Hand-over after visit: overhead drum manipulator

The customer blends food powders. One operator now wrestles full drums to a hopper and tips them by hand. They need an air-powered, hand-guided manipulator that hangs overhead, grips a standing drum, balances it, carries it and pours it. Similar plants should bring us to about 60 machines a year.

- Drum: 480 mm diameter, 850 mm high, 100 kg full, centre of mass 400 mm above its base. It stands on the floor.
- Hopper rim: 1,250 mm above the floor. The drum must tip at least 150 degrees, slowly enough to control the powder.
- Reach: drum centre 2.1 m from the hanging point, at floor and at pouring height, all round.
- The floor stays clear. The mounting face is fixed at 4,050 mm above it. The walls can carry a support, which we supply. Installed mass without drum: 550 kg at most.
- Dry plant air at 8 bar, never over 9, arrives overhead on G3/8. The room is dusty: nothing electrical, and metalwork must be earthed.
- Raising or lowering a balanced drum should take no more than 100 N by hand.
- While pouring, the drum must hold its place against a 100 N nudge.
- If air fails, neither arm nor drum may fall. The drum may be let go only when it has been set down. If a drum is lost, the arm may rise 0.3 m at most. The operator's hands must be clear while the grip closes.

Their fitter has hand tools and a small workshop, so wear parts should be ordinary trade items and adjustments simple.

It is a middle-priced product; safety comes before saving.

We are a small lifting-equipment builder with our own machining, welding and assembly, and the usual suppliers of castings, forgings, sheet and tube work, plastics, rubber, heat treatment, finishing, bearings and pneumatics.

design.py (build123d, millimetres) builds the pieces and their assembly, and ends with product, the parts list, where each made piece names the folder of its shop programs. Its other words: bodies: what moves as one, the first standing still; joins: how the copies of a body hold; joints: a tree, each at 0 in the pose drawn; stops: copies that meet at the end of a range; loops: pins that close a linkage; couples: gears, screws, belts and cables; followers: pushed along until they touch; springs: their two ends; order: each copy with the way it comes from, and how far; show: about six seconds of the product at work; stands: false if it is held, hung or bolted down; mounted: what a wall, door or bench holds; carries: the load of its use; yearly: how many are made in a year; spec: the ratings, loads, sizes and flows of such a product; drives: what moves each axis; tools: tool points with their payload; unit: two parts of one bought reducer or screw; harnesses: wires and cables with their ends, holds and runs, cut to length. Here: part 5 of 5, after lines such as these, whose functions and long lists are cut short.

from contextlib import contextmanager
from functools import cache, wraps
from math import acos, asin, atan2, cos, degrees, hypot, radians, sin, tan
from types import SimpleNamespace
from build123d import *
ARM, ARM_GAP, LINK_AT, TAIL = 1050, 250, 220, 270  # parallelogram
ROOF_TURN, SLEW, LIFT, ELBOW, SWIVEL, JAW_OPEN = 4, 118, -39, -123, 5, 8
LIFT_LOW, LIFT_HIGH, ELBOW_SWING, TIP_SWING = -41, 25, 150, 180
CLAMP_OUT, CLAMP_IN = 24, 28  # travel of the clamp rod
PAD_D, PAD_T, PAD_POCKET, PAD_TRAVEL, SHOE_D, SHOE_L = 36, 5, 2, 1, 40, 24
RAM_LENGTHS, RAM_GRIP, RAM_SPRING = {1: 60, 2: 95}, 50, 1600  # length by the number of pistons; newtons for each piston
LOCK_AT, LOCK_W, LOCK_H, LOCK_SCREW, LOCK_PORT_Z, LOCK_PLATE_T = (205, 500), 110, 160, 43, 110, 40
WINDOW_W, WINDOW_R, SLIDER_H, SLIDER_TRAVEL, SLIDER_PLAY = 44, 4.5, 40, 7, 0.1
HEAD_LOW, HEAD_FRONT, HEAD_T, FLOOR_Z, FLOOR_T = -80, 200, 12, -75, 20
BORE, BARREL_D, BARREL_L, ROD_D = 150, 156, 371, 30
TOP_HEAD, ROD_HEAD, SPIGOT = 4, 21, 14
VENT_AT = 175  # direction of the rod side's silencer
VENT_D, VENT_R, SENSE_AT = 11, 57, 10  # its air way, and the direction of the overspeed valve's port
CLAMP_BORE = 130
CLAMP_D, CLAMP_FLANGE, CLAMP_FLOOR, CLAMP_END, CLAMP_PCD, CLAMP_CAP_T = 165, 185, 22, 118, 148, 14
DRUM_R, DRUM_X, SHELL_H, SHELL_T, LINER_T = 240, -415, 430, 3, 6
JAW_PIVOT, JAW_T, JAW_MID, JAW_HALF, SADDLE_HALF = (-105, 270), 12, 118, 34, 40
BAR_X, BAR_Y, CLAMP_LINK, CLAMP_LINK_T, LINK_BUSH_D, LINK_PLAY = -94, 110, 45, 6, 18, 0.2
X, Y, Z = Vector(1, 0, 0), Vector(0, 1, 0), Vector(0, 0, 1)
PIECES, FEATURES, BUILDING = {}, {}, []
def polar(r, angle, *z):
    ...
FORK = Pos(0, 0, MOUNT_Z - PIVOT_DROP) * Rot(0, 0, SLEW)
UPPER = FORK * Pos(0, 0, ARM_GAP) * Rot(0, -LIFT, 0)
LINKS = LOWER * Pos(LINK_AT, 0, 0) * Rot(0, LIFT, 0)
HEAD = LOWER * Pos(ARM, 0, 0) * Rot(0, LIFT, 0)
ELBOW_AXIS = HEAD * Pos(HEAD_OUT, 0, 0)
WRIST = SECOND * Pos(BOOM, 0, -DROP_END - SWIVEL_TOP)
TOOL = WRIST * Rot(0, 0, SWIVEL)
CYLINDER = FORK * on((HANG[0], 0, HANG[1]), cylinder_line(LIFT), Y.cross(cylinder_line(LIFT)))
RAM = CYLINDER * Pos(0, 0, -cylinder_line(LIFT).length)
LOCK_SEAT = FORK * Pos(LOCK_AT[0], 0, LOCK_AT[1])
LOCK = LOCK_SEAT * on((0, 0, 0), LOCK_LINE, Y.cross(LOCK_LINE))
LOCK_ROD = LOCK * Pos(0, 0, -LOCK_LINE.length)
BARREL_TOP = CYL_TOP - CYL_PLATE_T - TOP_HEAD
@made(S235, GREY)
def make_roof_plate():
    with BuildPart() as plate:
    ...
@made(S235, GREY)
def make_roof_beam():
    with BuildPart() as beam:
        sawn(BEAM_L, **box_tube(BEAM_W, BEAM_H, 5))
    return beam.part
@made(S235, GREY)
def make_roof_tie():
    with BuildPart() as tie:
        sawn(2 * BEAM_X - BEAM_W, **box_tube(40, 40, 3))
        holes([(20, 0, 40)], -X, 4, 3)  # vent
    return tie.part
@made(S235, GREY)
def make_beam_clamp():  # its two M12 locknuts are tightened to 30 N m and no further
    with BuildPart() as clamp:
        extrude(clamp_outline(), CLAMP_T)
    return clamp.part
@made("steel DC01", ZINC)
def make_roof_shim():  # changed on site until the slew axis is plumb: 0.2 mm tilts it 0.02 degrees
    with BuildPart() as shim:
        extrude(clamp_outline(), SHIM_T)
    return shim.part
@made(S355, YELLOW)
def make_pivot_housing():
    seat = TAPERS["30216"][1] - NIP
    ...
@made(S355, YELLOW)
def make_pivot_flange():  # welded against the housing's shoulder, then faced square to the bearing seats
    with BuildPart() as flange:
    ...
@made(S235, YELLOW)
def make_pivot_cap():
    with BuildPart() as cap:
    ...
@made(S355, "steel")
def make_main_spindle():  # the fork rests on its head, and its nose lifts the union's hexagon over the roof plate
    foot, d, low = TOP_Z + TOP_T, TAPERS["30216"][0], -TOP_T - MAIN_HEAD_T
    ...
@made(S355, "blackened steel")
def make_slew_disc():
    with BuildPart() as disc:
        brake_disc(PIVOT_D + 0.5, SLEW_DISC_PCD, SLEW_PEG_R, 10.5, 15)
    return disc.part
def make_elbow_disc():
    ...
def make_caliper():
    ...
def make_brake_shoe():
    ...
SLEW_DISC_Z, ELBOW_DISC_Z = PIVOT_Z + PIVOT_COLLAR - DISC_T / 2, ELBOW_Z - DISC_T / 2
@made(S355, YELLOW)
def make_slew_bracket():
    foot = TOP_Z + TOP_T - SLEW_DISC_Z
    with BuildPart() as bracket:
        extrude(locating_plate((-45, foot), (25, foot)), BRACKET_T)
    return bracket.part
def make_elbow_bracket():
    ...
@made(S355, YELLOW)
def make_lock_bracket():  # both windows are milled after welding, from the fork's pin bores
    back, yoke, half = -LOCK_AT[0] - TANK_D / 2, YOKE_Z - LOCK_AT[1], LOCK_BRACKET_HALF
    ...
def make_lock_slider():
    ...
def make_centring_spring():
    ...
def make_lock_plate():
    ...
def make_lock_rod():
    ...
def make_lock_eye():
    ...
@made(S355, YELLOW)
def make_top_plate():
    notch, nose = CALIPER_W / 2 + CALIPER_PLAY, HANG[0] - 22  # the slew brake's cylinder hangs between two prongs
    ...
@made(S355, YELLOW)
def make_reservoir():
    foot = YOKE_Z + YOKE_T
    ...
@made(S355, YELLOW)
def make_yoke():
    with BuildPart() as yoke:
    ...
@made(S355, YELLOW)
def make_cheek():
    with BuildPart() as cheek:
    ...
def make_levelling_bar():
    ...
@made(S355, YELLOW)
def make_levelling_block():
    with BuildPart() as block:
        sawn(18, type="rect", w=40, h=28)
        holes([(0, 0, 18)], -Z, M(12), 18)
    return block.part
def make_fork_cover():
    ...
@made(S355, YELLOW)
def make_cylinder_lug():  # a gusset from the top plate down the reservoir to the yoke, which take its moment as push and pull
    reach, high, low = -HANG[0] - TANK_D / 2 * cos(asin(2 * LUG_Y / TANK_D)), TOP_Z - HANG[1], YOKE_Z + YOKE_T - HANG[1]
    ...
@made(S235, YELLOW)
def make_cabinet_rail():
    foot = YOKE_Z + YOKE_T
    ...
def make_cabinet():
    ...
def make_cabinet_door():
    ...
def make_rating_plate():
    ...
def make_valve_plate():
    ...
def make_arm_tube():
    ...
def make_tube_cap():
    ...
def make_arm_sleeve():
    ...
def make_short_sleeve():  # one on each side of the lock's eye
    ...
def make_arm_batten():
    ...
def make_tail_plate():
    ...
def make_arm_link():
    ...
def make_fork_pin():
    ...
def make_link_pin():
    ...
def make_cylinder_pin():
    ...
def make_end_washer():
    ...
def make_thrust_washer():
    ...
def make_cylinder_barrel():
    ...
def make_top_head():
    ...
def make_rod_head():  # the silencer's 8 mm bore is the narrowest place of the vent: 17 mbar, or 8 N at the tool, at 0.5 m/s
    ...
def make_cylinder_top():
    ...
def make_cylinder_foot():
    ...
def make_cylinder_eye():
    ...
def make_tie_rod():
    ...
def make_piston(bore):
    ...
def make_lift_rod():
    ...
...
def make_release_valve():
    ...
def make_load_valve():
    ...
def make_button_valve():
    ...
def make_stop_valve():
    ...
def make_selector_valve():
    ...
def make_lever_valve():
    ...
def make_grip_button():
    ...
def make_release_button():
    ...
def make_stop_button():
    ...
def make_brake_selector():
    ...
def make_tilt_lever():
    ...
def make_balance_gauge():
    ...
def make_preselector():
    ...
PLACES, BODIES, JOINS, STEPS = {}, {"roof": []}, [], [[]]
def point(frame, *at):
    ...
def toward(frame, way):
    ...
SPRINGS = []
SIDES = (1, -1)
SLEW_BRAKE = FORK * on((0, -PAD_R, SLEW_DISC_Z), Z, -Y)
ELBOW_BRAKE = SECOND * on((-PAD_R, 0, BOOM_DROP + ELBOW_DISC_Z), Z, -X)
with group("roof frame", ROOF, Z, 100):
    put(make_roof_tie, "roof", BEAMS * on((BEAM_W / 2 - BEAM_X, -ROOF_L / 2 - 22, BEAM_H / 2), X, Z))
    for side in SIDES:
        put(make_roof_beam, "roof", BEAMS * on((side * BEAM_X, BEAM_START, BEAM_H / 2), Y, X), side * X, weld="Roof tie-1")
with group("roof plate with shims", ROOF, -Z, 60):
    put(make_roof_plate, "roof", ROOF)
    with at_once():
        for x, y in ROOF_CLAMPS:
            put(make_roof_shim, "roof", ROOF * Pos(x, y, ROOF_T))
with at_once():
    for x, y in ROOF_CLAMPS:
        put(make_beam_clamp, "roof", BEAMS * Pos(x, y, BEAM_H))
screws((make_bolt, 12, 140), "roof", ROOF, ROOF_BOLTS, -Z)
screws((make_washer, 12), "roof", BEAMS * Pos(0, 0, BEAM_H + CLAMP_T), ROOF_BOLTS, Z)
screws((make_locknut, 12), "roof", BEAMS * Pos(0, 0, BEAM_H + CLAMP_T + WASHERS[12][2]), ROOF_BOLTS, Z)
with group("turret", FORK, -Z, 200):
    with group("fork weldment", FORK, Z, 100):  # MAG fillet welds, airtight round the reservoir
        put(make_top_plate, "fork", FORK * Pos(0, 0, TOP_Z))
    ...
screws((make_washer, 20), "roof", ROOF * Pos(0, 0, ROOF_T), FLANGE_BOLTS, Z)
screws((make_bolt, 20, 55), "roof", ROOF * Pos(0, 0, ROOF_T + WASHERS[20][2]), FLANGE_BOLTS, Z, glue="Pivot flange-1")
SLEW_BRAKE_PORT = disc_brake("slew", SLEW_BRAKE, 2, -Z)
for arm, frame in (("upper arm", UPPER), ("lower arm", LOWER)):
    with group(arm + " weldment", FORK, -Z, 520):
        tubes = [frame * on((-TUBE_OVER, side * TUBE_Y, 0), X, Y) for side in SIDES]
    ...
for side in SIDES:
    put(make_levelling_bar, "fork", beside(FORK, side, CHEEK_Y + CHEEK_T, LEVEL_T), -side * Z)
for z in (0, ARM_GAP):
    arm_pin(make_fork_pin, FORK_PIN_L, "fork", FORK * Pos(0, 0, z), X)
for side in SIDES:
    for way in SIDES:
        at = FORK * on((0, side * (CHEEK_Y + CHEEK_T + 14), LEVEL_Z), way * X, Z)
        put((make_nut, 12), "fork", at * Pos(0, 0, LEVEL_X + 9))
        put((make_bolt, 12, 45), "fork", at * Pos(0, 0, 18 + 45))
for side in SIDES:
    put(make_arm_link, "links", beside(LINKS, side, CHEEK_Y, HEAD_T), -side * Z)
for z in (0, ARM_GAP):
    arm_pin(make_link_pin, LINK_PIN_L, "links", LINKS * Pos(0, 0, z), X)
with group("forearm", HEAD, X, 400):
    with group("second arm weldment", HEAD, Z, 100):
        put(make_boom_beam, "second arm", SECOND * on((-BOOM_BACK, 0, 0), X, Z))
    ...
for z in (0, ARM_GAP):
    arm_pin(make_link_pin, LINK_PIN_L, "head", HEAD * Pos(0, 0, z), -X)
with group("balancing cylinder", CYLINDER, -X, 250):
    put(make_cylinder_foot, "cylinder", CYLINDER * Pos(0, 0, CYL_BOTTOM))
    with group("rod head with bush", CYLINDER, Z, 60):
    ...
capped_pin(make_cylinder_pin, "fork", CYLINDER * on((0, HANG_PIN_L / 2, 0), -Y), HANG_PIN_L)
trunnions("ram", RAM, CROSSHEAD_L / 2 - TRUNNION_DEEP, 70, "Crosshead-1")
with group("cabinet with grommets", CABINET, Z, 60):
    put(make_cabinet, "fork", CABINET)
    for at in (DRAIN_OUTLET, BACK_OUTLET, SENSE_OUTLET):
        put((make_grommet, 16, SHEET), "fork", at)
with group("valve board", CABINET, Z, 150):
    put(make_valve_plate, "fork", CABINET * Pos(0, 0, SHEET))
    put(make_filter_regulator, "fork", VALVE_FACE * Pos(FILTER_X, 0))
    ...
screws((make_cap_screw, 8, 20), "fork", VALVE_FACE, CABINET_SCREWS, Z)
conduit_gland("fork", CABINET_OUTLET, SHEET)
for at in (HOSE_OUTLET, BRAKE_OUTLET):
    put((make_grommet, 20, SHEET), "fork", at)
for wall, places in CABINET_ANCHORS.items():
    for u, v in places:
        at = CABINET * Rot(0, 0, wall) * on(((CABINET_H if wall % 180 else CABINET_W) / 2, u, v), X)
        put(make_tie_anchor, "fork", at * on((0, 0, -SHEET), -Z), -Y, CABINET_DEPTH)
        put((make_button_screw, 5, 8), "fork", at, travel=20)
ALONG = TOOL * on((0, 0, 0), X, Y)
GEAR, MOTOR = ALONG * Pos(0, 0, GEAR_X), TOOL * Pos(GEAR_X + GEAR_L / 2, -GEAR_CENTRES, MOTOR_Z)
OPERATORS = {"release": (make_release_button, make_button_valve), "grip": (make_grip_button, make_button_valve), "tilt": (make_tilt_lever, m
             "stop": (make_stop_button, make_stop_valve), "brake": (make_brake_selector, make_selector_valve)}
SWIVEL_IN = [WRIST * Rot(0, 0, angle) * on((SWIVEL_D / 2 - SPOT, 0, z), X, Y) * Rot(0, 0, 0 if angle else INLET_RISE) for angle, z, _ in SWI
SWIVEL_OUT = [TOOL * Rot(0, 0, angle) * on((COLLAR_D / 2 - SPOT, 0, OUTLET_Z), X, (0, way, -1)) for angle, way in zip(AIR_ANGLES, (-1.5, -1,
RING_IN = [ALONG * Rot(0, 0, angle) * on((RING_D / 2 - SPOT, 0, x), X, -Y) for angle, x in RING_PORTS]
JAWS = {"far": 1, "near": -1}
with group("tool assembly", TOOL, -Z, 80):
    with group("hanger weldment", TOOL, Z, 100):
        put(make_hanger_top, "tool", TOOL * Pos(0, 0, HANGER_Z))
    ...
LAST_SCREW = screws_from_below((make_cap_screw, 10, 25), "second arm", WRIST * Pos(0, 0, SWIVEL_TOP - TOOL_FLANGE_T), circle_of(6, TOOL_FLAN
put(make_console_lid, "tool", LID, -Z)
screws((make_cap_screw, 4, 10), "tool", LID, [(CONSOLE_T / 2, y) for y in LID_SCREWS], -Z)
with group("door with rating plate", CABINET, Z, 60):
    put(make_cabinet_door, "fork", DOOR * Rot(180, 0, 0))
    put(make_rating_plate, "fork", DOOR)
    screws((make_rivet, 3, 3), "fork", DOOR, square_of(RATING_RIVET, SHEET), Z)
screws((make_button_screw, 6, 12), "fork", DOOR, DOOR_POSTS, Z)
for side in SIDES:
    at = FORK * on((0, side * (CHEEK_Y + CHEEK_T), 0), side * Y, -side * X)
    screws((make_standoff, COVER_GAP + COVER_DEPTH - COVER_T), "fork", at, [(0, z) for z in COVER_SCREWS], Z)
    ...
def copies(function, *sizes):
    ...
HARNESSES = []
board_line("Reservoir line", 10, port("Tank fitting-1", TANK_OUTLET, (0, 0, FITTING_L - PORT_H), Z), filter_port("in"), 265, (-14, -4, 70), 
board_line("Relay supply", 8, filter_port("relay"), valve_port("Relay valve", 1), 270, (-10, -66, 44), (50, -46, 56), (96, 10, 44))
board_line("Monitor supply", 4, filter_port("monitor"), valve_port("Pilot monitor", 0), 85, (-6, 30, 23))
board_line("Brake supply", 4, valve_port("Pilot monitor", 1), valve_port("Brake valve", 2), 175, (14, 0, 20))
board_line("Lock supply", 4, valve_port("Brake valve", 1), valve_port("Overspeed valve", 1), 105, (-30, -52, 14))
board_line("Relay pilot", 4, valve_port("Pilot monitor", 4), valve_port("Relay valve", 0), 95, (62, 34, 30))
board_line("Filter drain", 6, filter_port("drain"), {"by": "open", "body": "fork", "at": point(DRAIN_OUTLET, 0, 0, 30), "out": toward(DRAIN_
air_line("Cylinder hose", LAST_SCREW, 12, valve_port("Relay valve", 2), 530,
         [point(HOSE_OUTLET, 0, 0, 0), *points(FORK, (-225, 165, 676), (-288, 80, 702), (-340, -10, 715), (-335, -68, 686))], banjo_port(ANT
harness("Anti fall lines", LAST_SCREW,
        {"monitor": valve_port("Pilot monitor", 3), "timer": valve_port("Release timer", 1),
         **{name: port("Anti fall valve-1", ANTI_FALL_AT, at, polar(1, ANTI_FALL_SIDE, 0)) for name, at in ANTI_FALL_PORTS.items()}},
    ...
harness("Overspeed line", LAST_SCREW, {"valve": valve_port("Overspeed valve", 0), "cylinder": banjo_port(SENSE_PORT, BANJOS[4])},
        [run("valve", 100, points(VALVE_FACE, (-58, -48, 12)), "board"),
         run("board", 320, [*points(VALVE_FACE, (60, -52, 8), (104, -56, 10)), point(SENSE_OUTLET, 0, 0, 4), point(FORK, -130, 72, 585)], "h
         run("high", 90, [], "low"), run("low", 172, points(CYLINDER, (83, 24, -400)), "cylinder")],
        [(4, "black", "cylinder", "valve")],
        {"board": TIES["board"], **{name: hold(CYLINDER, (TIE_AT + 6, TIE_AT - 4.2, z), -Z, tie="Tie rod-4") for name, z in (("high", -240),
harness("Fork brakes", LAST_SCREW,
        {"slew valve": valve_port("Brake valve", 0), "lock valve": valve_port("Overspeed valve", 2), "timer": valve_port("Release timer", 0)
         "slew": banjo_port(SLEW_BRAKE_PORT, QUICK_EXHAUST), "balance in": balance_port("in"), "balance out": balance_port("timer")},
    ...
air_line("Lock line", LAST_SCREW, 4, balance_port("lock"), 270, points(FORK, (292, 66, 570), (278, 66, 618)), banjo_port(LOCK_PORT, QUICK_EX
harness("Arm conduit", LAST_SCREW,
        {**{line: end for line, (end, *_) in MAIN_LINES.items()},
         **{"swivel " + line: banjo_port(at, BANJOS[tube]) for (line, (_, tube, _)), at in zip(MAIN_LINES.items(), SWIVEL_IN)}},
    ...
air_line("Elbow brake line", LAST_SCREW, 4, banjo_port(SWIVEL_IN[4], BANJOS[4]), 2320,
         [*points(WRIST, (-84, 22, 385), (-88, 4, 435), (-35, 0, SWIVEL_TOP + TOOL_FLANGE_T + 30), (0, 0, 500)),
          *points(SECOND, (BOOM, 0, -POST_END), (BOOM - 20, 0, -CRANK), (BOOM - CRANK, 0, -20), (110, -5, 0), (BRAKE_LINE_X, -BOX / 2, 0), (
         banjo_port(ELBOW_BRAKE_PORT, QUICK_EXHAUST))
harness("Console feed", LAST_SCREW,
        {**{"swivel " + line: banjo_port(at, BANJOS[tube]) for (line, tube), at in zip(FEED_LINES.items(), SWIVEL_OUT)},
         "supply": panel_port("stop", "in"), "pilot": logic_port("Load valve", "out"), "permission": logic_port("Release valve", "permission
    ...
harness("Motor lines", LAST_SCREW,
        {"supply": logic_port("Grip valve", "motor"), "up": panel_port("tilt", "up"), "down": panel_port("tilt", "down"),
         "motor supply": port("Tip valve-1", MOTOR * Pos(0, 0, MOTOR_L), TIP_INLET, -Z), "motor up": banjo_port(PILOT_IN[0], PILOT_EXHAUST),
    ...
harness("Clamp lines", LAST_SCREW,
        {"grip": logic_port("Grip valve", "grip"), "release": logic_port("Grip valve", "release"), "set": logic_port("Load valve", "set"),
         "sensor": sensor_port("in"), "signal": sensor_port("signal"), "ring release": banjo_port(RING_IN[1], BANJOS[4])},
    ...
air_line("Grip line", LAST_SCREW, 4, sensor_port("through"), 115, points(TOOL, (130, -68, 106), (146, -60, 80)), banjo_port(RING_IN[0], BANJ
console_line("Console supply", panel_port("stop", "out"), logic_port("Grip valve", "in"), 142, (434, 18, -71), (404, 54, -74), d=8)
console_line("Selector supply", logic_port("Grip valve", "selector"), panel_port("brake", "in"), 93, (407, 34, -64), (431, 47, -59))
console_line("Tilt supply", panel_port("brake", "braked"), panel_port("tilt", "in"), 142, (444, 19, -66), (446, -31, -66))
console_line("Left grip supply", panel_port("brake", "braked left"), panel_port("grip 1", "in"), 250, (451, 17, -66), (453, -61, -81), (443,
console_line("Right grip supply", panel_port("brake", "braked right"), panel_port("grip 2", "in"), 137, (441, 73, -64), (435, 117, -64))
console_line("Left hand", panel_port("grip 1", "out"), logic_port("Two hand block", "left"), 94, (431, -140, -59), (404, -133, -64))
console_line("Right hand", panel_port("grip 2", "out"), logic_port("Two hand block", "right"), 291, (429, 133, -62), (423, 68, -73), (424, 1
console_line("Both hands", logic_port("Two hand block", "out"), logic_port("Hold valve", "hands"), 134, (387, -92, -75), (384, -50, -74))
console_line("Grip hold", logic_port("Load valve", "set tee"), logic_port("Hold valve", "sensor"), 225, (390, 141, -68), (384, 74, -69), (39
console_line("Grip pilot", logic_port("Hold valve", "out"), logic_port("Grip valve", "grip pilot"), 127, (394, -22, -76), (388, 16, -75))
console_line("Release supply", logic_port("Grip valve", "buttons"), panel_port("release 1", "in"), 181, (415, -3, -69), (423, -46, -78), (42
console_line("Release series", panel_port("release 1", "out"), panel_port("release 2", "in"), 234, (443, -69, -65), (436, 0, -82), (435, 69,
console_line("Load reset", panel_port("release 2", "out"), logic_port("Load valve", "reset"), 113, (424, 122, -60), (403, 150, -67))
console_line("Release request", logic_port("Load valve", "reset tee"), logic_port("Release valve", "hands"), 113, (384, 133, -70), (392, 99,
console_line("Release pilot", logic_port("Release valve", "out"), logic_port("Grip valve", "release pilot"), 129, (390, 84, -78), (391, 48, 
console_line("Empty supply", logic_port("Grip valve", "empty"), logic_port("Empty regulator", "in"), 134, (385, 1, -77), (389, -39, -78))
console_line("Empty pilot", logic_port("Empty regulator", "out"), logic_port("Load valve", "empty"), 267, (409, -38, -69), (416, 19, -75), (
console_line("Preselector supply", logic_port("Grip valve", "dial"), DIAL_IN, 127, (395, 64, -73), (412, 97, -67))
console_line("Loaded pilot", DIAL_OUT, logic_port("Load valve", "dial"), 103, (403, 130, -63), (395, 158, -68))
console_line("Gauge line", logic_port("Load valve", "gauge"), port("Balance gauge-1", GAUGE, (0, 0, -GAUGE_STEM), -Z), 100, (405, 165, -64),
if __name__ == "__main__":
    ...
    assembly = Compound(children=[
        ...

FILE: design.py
        *copies(make_safety_valve),  # Safety valve
        *copies(make_drain_cock),  # Drain cock
        *copies(make_tie_mount),  # Tie mount
        *copies(make_lock_plate),  # Lock plate
        *copies(make_rod_lock),  # Rod lock
        *copies(make_cap_screw, 8, 55),  # Cap screw 8x55
        *copies(make_quick_exhaust),  # Quick exhaust
        *copies(make_lock_slider),  # Lock slider
        *copies(make_trunnion),  # Trunnion
        *copies(make_bolt, 10, 65),  # Bolt 10x65
        *copies(make_centring_spring),  # Centring spring
        *copies(make_set_screw, 16, 12),  # Set screw 16x12
        *copies(make_balance_valve),  # Balance valve
        *copies(make_lock_eye),  # Lock eye
        *copies(make_rod_bush),  # Rod bush
        *copies(make_lock_rod),  # Lock rod
        *copies(make_washer, 20),  # Washer 20
        *copies(make_bolt, 20, 55),  # Bolt 20x55
        *copies(make_caliper),  # Caliper
        *copies(make_brake_pad),  # Brake pad
        *copies(make_brake_cylinder, 2),  # Brake cylinder 2
        *copies(make_brake_rod, 2),  # Brake rod 2
        *copies(make_brake_shoe),  # Brake shoe
        *copies(make_cap_screw, 6, 60),  # Cap screw 6x60
        *copies(make_shoulder_screw),  # Shoulder screw
        *copies(make_arm_tube),  # Arm tube
        *copies(make_arm_sleeve),  # Arm sleeve
        *copies(make_short_sleeve),  # Short sleeve
        *copies(make_tube_cap),  # Tube cap
        *copies(make_arm_bearing),  # Arm bearing
        *copies(make_pin_seal),  # Pin seal
        *copies(make_needle_bearing),  # Needle bearing
        *copies(make_arm_batten),  # Arm batten
        *copies(make_tail_plate),  # Tail plate
        *copies(make_tie_bridge),  # Tie bridge
        *copies(make_flanged_bush),  # Flanged bush
        *copies(make_levelling_bar),  # Levelling bar
        *copies(make_thrust_washer),  # Thrust washer
        *copies(make_fork_pin),  # Fork pin
        *copies(make_end_washer),  # End washer
        *copies(make_bolt, 12, 20),  # Bolt 12x20
        *copies(make_nut, 12),  # Nut 12
        *copies(make_bolt, 12, 45),  # Bolt 12x45
        *copies(make_arm_link),  # Arm link
        *copies(make_link_pin),  # Link pin
        *copies(make_boom_beam),  # Boom beam
        *copies(make_boom_sleeve),  # Boom sleeve
        *copies(make_elbow_boss),  # Elbow boss
        *copies(make_boom_cap),  # Boom cap
        *copies(make_elbow_bracket),  # Elbow bracket
        *copies(make_stop_finger),  # Stop finger
        *copies(make_boom_slant),  # Boom slant
        *copies(make_boom_post),  # Boom post
        *copies(make_mitre_strap),  # Mitre strap
        *copies(make_post_plate),  # Post plate
        *copies(make_drop_tube),  # Drop tube
        *copies(make_tool_flange),  # Tool flange
        *copies(make_conduit_bracket),  # Conduit bracket
        *copies(make_elbow_spindle),  # Elbow spindle
        *copies(make_stop_pad),  # Stop pad
        *copies(make_stop_face),  # Stop face
        *copies(make_conduit_gland),  # Conduit gland
        *copies(make_panel_nut, 32),  # Panel nut 32
        *copies(make_head_floor),  # Head floor
        *copies(make_elbow_housing),  # Elbow housing
        *copies(make_head_plate),  # Head plate
        *copies(make_head_rib),  # Head rib
        *copies(make_head_deck),  # Head deck
        *copies(make_bearing_cup, "30211"),  # Bearing cup 30211
        *copies(make_bearing_cone, "30211"),  # Bearing cone 30211
        *copies(make_shaft_seal, 70, 100, 10),  # Shaft seal 70x100x10
        *copies(make_dowel, 8, 16),  # Dowel 8x16
        *copies(make_elbow_disc),  # Elbow disc
        *copies(make_stop_peg),  # Stop peg
        *copies(make_cap_screw, 12, 25),  # Cap screw 12x25
        *copies(make_shaft_nut, 55),  # Shaft nut 55
        *copies(make_end_cap),  # End cap
        *copies(make_brake_cylinder, 1),  # Brake cylinder 1
        *copies(make_brake_rod, 1),  # Brake rod 1
        *copies(make_grommet, 16, 9),  # Grommet 16x9
        *copies(make_cylinder_foot),  # Cylinder foot
        *copies(make_rod_head),  # Rod head
        *copies(make_o_ring, 144.5, 3),  # O ring 144.5x3
        *copies(make_piston_buffer),  # Piston buffer
        *copies(make_silencer),  # Silencer
        *copies(make_cylinder_barrel),  # Cylinder barrel
        *copies(make_lift_rod),  # Lift rod
        *copies(make_piston, 150),  # Piston 150
        *copies(make_lip_seal),  # Lip seal
        *copies(make_guide_band, 150),  # Guide band 150
        *copies(make_top_head),  # Top head
        *copies(make_cylinder_top),  # Cylinder top
        *copies(make_cylinder_eye),  # Cylinder eye
        *copies(make_tie_rod),  # Tie rod
        *copies(make_nut, 10),  # Nut 10
        *copies(make_anti_fall_valve),  # Anti fall valve
        *copies(make_rod_buffer),  # Rod buffer
        *copies(make_crosshead),  # Crosshead
        *copies(make_locknut, 20),  # Locknut 20
        *copies(make_cylinder_pin),  # Cylinder pin
        *copies(make_bolt, 10, 70),  # Bolt 10x70
        *copies(make_cabinet),  # Cabinet
        *copies(make_grommet, 16, 1.5),  # Grommet 16x1.5
        *copies(make_valve_plate),  # Valve plate
        *copies(make_filter_regulator),  # Filter regulator
        *copies(make_cap_screw, 4, 16),  # Cap screw 4x16
        *copies(make_pilot_monitor),  # Pilot monitor
        *copies(make_relay_valve),  # Relay valve
        *copies(make_overspeed_valve),  # Overspeed valve
        *copies(make_brake_valve),  # Brake valve
        *copies(make_release_timer),  # Release timer
        *copies(make_standoff, 110),  # Standoff 110
        *copies(make_grommet, 20, 1.5),  # Grommet 20x1.5
        *copies(make_tie_anchor),  # Tie anchor
        *copies(make_button_screw, 5, 8),  # Button screw 5x8
        *copies(make_hanger_top),  # Hanger top
        *copies(make_hanger_front),  # Hanger front
        *copies(make_neck_web),  # Neck web
        *copies(make_neck_rib),  # Neck rib
        *copies(make_neck_cap),  # Neck cap
        *copies(make_swivel_shaft),  # Swivel shaft
        *copies(make_set_screw, 12, 10),  # Set screw 12x10
        *copies(make_supply_fitting, 8),  # Supply fitting 8
        *copies(make_elbow_fitting, 4),  # Elbow fitting 4
        *copies(make_bearing_cup, "32010"),  # Bearing cup 32010
        *copies(make_bearing_cone, "32010"),  # Bearing cone 32010
        *copies(make_swivel_housing),  # Swivel housing
        *copies(make_o_ring, 49.5, 3),  # O ring 49.5x3
        *copies(make_supply_fitting, 10),  # Supply fitting 10
        *copies(make_elbow_fitting, 6),  # Elbow fitting 6
        *copies(make_grease_nipple),  # Grease nipple
        *copies(make_bearing_cup, "32008"),  # Bearing cup 32008
        *copies(make_bearing_cone, "32008"),  # Bearing cone 32008
        *copies(make_shaft_nut, 40),  # Shaft nut 40
        *copies(make_cap_screw, 10, 25),  # Cap screw 10x25
        *copies(make_dowel, 8, 24),  # Dowel 8x24
        *copies(make_outer_ring, "61816"),  # Outer ring 61816
        *copies(make_inner_ring, "61816"),  # Inner ring 61816
        *copies(make_clamp_barrel),  # Clamp barrel
        *copies(make_set_screw, 6, 6),  # Set screw 6x6
        *copies(make_o_ring, 29.5, 3),  # O ring 29.5x3
        *copies(make_dowel, 16, 40),  # Dowel 16x40
        *copies(make_vent_cock),  # Vent cock
        *copies(make_clamp_rod),  # Clamp rod
        *copies(make_piston, 130),  # Piston 130
        *copies(make_piston_seal),  # Piston seal
        *copies(make_guide_band, 130),  # Guide band 130
        *copies(make_feeler_valve),  # Feeler valve
        *copies(make_feeler_pin),  # Feeler pin
        *copies(make_o_ring, 8.5, 1.5),  # O ring 8.5x1.5
        *copies(make_clamp_cap),  # Clamp cap
        *copies(make_grip_check),  # Grip check
        *copies(make_set_screw, 8, 8),  # Set screw 8x8
        *copies(make_o_ring, 124.5, 3),  # O ring 124.5x3
        *copies(make_cap_screw, 8, 30),  # Cap screw 8x30
        *copies(make_air_ring),  # Air ring
        *copies(make_outer_ring, "6008"),  # Outer ring 6008
        *copies(make_inner_ring, "6008"),  # Inner ring 6008
        *copies(make_hanger_rear),  # Hanger rear
        *copies(make_cap_screw, 10, 30),  # Cap screw 10x30
        *copies(make_cap_screw, 6, 20),  # Cap screw 6x20
        *copies(make_key),  # Key
        *copies(make_shaft_guard),  # Shaft guard
        *copies(make_gear_post),  # Gear post
        *copies(make_gearbox_case),  # Gearbox case
        *copies(make_worm_wheel),  # Worm wheel
        *copies(make_worm),  # Worm
        *copies(make_console_bracket),  # Console bracket
        *copies(make_cap_screw, 8, 130),  # Cap screw 8x130
        *copies(make_motor_head),  # Motor head
        *copies(make_motor_stator),  # Motor stator
        *copies(make_motor_rotor),  # Motor rotor
        *copies(make_cap_screw, 6, 18),  # Cap screw 6x18
        *copies(make_tip_valve),  # Tip valve
        *copies(make_cap_screw, 5, 35),  # Cap screw 5x35
        *copies(make_flow_control),  # Flow control
        *copies(make_pilot_exhaust),  # Pilot exhaust
        *copies(make_grip_sensor),  # Grip sensor
        *copies(make_cap_screw, 4, 30),  # Cap screw 4x30
        *copies(make_console_plate),  # Console plate
        *copies(make_console_box),  # Console box
        *copies(make_handle),  # Handle
        *copies(make_balance_gauge),  # Balance gauge
        *copies(make_two_hand_block),  # Two hand block
        *copies(make_empty_regulator),  # Empty regulator
        *copies(make_countersunk_screw, 4, 16),  # Countersunk screw 4x16
        *copies(make_grip_valve),  # Grip valve
        *copies(make_hold_valve),  # Hold valve
        *copies(make_release_valve),  # Release valve
        *copies(make_load_valve),  # Load valve
        *copies(make_preselector),  # Preselector
        *copies(make_panel_nut, 25),  # Panel nut 25
        *copies(make_button_valve),  # Button valve
        *copies(make_release_button),  # Release button
        *copies(make_grip_button),  # Grip button
        *copies(make_lever_valve),  # Lever valve
        *copies(make_tilt_lever),  # Tilt lever
        *copies(make_stop_valve),  # Stop valve
        *copies(make_stop_button),  # Stop button
        *copies(make_selector_valve),  # Selector valve
        *copies(make_brake_selector),  # Brake selector
        *copies(make_grommet, 24, 8),  # Grommet 24x8
        *copies(make_washer, 8),  # Washer 8
        *copies(make_carrier_disc),  # Carrier disc
        *copies(make_carrier_plate),  # Carrier plate
        *copies(make_countersunk_screw, 10, 30),  # Countersunk screw 10x30
        *copies(make_crossbar),  # Crossbar
        *copies(make_link_bush),  # Link bush
        *copies(make_clamp_link),  # Clamp link
        *copies(make_bolt, 10, 40),  # Bolt 10x40
        *copies(make_locknut, 10),  # Locknut 10
        *copies(make_bolt, 16, 55),  # Bolt 16x55
        *copies(make_jaw_hub),  # Jaw hub
        *copies(make_jaw_arm),  # Jaw arm
        *copies(make_jaw_rib),  # Jaw rib
        *copies(make_jaw_pin),  # Jaw pin
        *copies(make_jaw_washer),  # Jaw washer
        *copies(make_jaw_shell),  # Jaw shell
        *copies(make_shell_rib),  # Shell rib
        *copies(make_shell_rim),  # Shell rim
        *copies(make_shell_edge),  # Shell edge
        *copies(make_jaw_liner),  # Jaw liner
        *copies(make_countersunk_screw, 6, 16),  # Countersunk screw 6x16
        *copies(make_locknut, 6),  # Locknut 6
        *copies(make_bolt, 10, 25),  # Bolt 10x25
        *copies(make_saddle_shell),  # Saddle shell
        *copies(make_saddle_rib),  # Saddle rib
        *copies(make_saddle_liner),  # Saddle liner
        *copies(make_saddle_shim),  # Saddle shim
        *copies(make_console_lid),  # Console lid
        *copies(make_cap_screw, 4, 10),  # Cap screw 4x10
        *copies(make_cabinet_door),  # Cabinet door
        *copies(make_rating_plate),  # Rating plate
        *copies(make_rivet, 3, 3),  # Rivet 3x3
        *copies(make_standoff, 50),  # Standoff 50
        *copies(make_fork_cover),  # Fork cover
        *copies(make_washer, 6),  # Washer 6
    ])


def hinge(name, base, moves, frame, axis, **more):
    return {"name": name, "type": "hinge", "on": base, "moves": moves, "at": point(frame, 0, 0, 0), "axis": toward(frame, axis), **more}


def slide(*words, **more):
    return {**hinge(*words, **more), "type": "slide"}


def loop(first, second, frame, axis):
    return {"between": [first, second], "at": point(frame, 0, 0, 0), "axis": toward(frame, axis)}


SUPPLY_BAR, MOST_BAR, PAYLOAD = 8, 9, 100
BRAKES = [("slew", "fork", SLEW_BRAKE, 2, "Brake pad-1", "Brake pad-2", "Slew disc-1"),  # pistons, upper and lower pad
          ("elbow", "second arm", ELBOW_BRAKE, 1, "Brake pad-3", "Brake pad-4", "Elbow disc-1")]


def thrust(bore, bar, rod=0):
    return round(0.0785 * (bore ** 2 - rod ** 2) * bar)


def air_way(start, end, bore):
    return {"of": "air", "bar": SUPPLY_BAR, "in": point(start, 0, 0, -2), "out": point(end, 0, 0, -2), "bore": bore}


product = {
    "name": "Overhead pneumatic drum manipulator",
    "yearly": 60,

    "pieces": PIECES,
    "bodies": BODIES,
    "joins": JOINS,
    # The upright axes carry no moment about themselves and stay where the hand leaves them; spring brakes hold slew and elbow
    "joints": [
        hinge("slew", "roof", "fork", FORK * Pos(0, 0, SLEW_DISC_Z), Z, holds_by="hand"),
        hinge("lift", "fork", "lower arm", FORK, -Y, range=[LIFT_LOW - LIFT, LIFT_HIGH - LIFT], after={"lock float": 0}, holds_by="load"),  # it floats on the air in the cylinder
        hinge("upper pivot", "fork", "upper arm", UPPER, -Y),
        hinge("link pivot", "lower arm", "links", LINKS, -Y),
        hinge("head pivot", "lower arm", "head", HEAD, -Y),
        hinge("cylinder pivot", "fork", "cylinder", CYLINDER, -Y),
        slide("ram", "cylinder", "ram", RAM, -Z, after={"lock float": 0}),
        hinge("elbow", "head", "second arm", ELBOW_AXIS * Pos(0, 0, FLOOR_Z), Z, range=[-ELBOW_SWING - ELBOW, ELBOW_SWING - ELBOW], holds_by="hand"),
        hinge("swivel", "second arm", "tool", WRIST * Pos(0, 0, AIR_LEVELS[2]), Z, holds_by="hand"),
        hinge("tip", "tool", "tipper", TOOL, X, range=[0, TIP_SWING]),
        hinge("tip rotor", "tool", "tip rotor", MOTOR, Z),  # the motor's output shaft; its vane rotor turns faster, behind the planetary head
        slide("clamp", "tipper", "clamp rod", TOOL, X, range=[-CLAMP_OUT, CLAMP_IN]),
        *[hinge(jaw + " jaw", "tipper", jaw + " jaw", TOOL * Pos(JAW_PIVOT[0], side * JAW_PIVOT[1]), Z) for jaw, side in JAWS.items()],
        *[hinge(jaw + " links", "clamp rod", jaw + " links", TOOL * Pos(BAR_X, side * BAR_Y), Z) for jaw, side in JAWS.items()],
        slide("feeler", "clamp rod", "feeler pin", FEELER_SEAT, -Z, range=[0, FEELER_OUT]),
        *[slide(name + " caliper float", body, name + " caliper", at, Z, range=[0, PAD_TRAVEL], holds_by="load") for name, body, at, *_ in BRAKES],
        *[slide(name + " brake", name + " caliper", name + " shoe", at, Z, range=[0, PAD_TRAVEL]) for name, _, at, *_ in BRAKES],
        slide("lock float", "fork", "lock sliders", LOCK_SEAT, Z, range=[-SLIDER_TRAVEL, SLIDER_TRAVEL], holds_by="load"),  # the locked arm's unbalance moves it
        hinge("lock pivot", "lock sliders", "lock", LOCK, -Y),
        slide("lock rod", "lock", "lock rod", LOCK * Pos(0, 0, LOCK_H / 2), Z),
    ],
    "loops": [
        loop("upper arm", "head", HEAD * Pos(0, 0, ARM_GAP), Y),
        loop("upper arm", "links", LINKS * Pos(0, 0, ARM_GAP), Y),
        loop("ram", "lower arm", RAM, Y),
        loop("lock rod", "links", LOCK_ROD, Y),
        *[loop(jaw + " links", jaw + " jaw", TOOL * Pos(BAR_X - CLAMP_LINK, side * BAR_Y), Z) for jaw, side in JAWS.items()],
    ],
    "couples": [{"follows": "tip rotor", "drive": "tip", "ratio": GEAR_RATIO, "between": ["Worm-1", "Worm wheel-1"], "unit": True}],
    "followers": [{"joint": "feeler", "between": ["Feeler pin-1", "Clamp cap-1"], "toward": -1}],
    "springs": SPRINGS,
    "stops": [
        {"joint": "lift", "at": LIFT_LOW - LIFT, "between": ["Rod buffer-1", "Cylinder foot-1"]},
        {"joint": "lift", "at": LIFT_HIGH - LIFT, "between": ["Piston 150-1", "Piston buffer-1"]},
        {"joint": "elbow", "at": ELBOW_SWING - ELBOW, "between": ["Stop face-1", "Stop peg-1"]},
        {"joint": "elbow", "at": -ELBOW_SWING - ELBOW, "between": ["Stop face-2", "Stop peg-1"]},  # each face lies on a rubber pad
        *[{"joint": "tip", "at": at, "between": ["Dowel 16x40-1", "Hanger front-1"]} for at in (0, TIP_SWING)],
        {"joint": "clamp", "at": -CLAMP_OUT, "between": ["Piston 130-1", "Clamp barrel-1"]},
        {"joint": "clamp", "at": CLAMP_IN, "between": ["Piston 130-1", "Clamp cap-1"]},
        *[{"joint": "feeler", "at": at, "between": ["Feeler pin-1", "Feeler valve-1"]} for at in (0, FEELER_OUT)],
        *[{"joint": "lock float", "at": side * SLIDER_TRAVEL, "between": ["Lock slider-1", "Lock bracket-1"]} for side in SIDES],
        *[{"joint": name + " caliper float", "at": 0, "between": [upper, disc]} for name, *_, upper, _, disc in BRAKES],
        *[{"joint": name + joint, "at": PAD_TRAVEL, "between": [lower, disc]} for name, *_, lower, disc in BRAKES for joint in (" caliper float", " brake")],
        *[{"joint": name + " brake", "at": 0, "between": [f"Brake rod {pistons}-1", f"Brake cylinder {pistons}-1"]} for name, _, _, pistons, *_ in BRAKES],
    ],
    "drives": [
        {"joint": "ram", "by": ["Cylinder barrel-1", "Piston 150-1"], "rated": thrust(BORE, SUPPLY_BAR), "peak": thrust(BORE, MOST_BAR), "speed": 125, "brake": True},
        {"joint": "tip", "by": ["Motor stator-1", "Motor rotor-1"], "rated": 250, "peak": 290, "speed": 22},
        {"joint": "clamp", "by": ["Clamp barrel-1", "Piston 130-1"], "rated": thrust(CLAMP_BORE, SUPPLY_BAR, ROD_D), "peak": thrust(CLAMP_BORE, MOST_BAR, ROD_D), "speed": 30},
        *[{"joint": name + " brake", "by": [f"Brake cylinder {pistons}-1", f"Brake rod {pistons}-1"], "rated": pistons * RAM_SPRING, "peak": pistons * RAM_SPRING, "speed": 10}
          for name, _, _, pistons, *_ in BRAKES],
    ],
    "tools": [{"on": "Saddle shell-1", "at": point(TOOL, DRUM_X, 0, 0), "payload_kg": PAYLOAD}],
    "harnesses": HARNESSES,
    "order": STEPS[0],
    "show": [
        {"move": {"clamp": -CLAMP_OUT}, "seconds": 0.4},
        {"move": {"clamp": 23}, "seconds": 0.6},
        {"move": {"lift": 52, "lock float": 0}, "seconds": 1.2},
        {"move": {"slew": -70, "elbow": 65, "swivel": 120}, "seconds": 1.4},
        {"move": {"tip": 135, "lock float": SLIDER_TRAVEL}, "seconds": 1.1},
        {"move": {"tip": 0, "lock float": 0}, "seconds": 0.8},
        {"move": {"slew": 0, "elbow": 0, "swivel": 0, "lift": 0, "lock float": 0}, "seconds": 1.3},
        {"move": {"clamp": 0}, "seconds": 0.4},
    ],
    "stands": False,
    "mounted": ["Roof beam-1", "Roof beam-2"],  # their ends bear on the building
    "carries": [{"on": ["Saddle shell-1", "Jaw shell-1", "Jaw shell-2"], "newtons": 10 * PAYLOAD}],
    "spec": {
        "grams": 483000,  # an estimate: 386 kg of manipulator and tool, 97 kg of roof support
        "mates": [["Inlet check-1", "G3/8"]],
        "loads": [{"in": "Reservoir-1", "bar": 10}, {"in": "Cylinder barrel-1", "bar": SUPPLY_BAR}, {"in": "Clamp barrel-1", "bar": SUPPLY_BAR}],
        "flows": [air_way(UNION * Pos(0, 0, UNION_H), TANK_OUTLET, 5), *[air_way(a, b, bore) for a, b, bore in zip(SWIVEL_IN, SWIVEL_OUT, (3, 2, 2, 2))],
                  air_way(RING_IN[0], ALONG * Pos(0, 57, CLAMP_FLOOR + 8), 2), air_way(RING_IN[1], ALONG * Pos(0, -CAP_AIR_R, CAP_FACE - 4), 2),
                  air_way(PLACES["Silencer"][0], CYLINDER * Pos(polar(VENT_R, -VENT_AT, BARREL_TOP - BARREL_L + SPIGOT + 20)), 7)],
    },
}
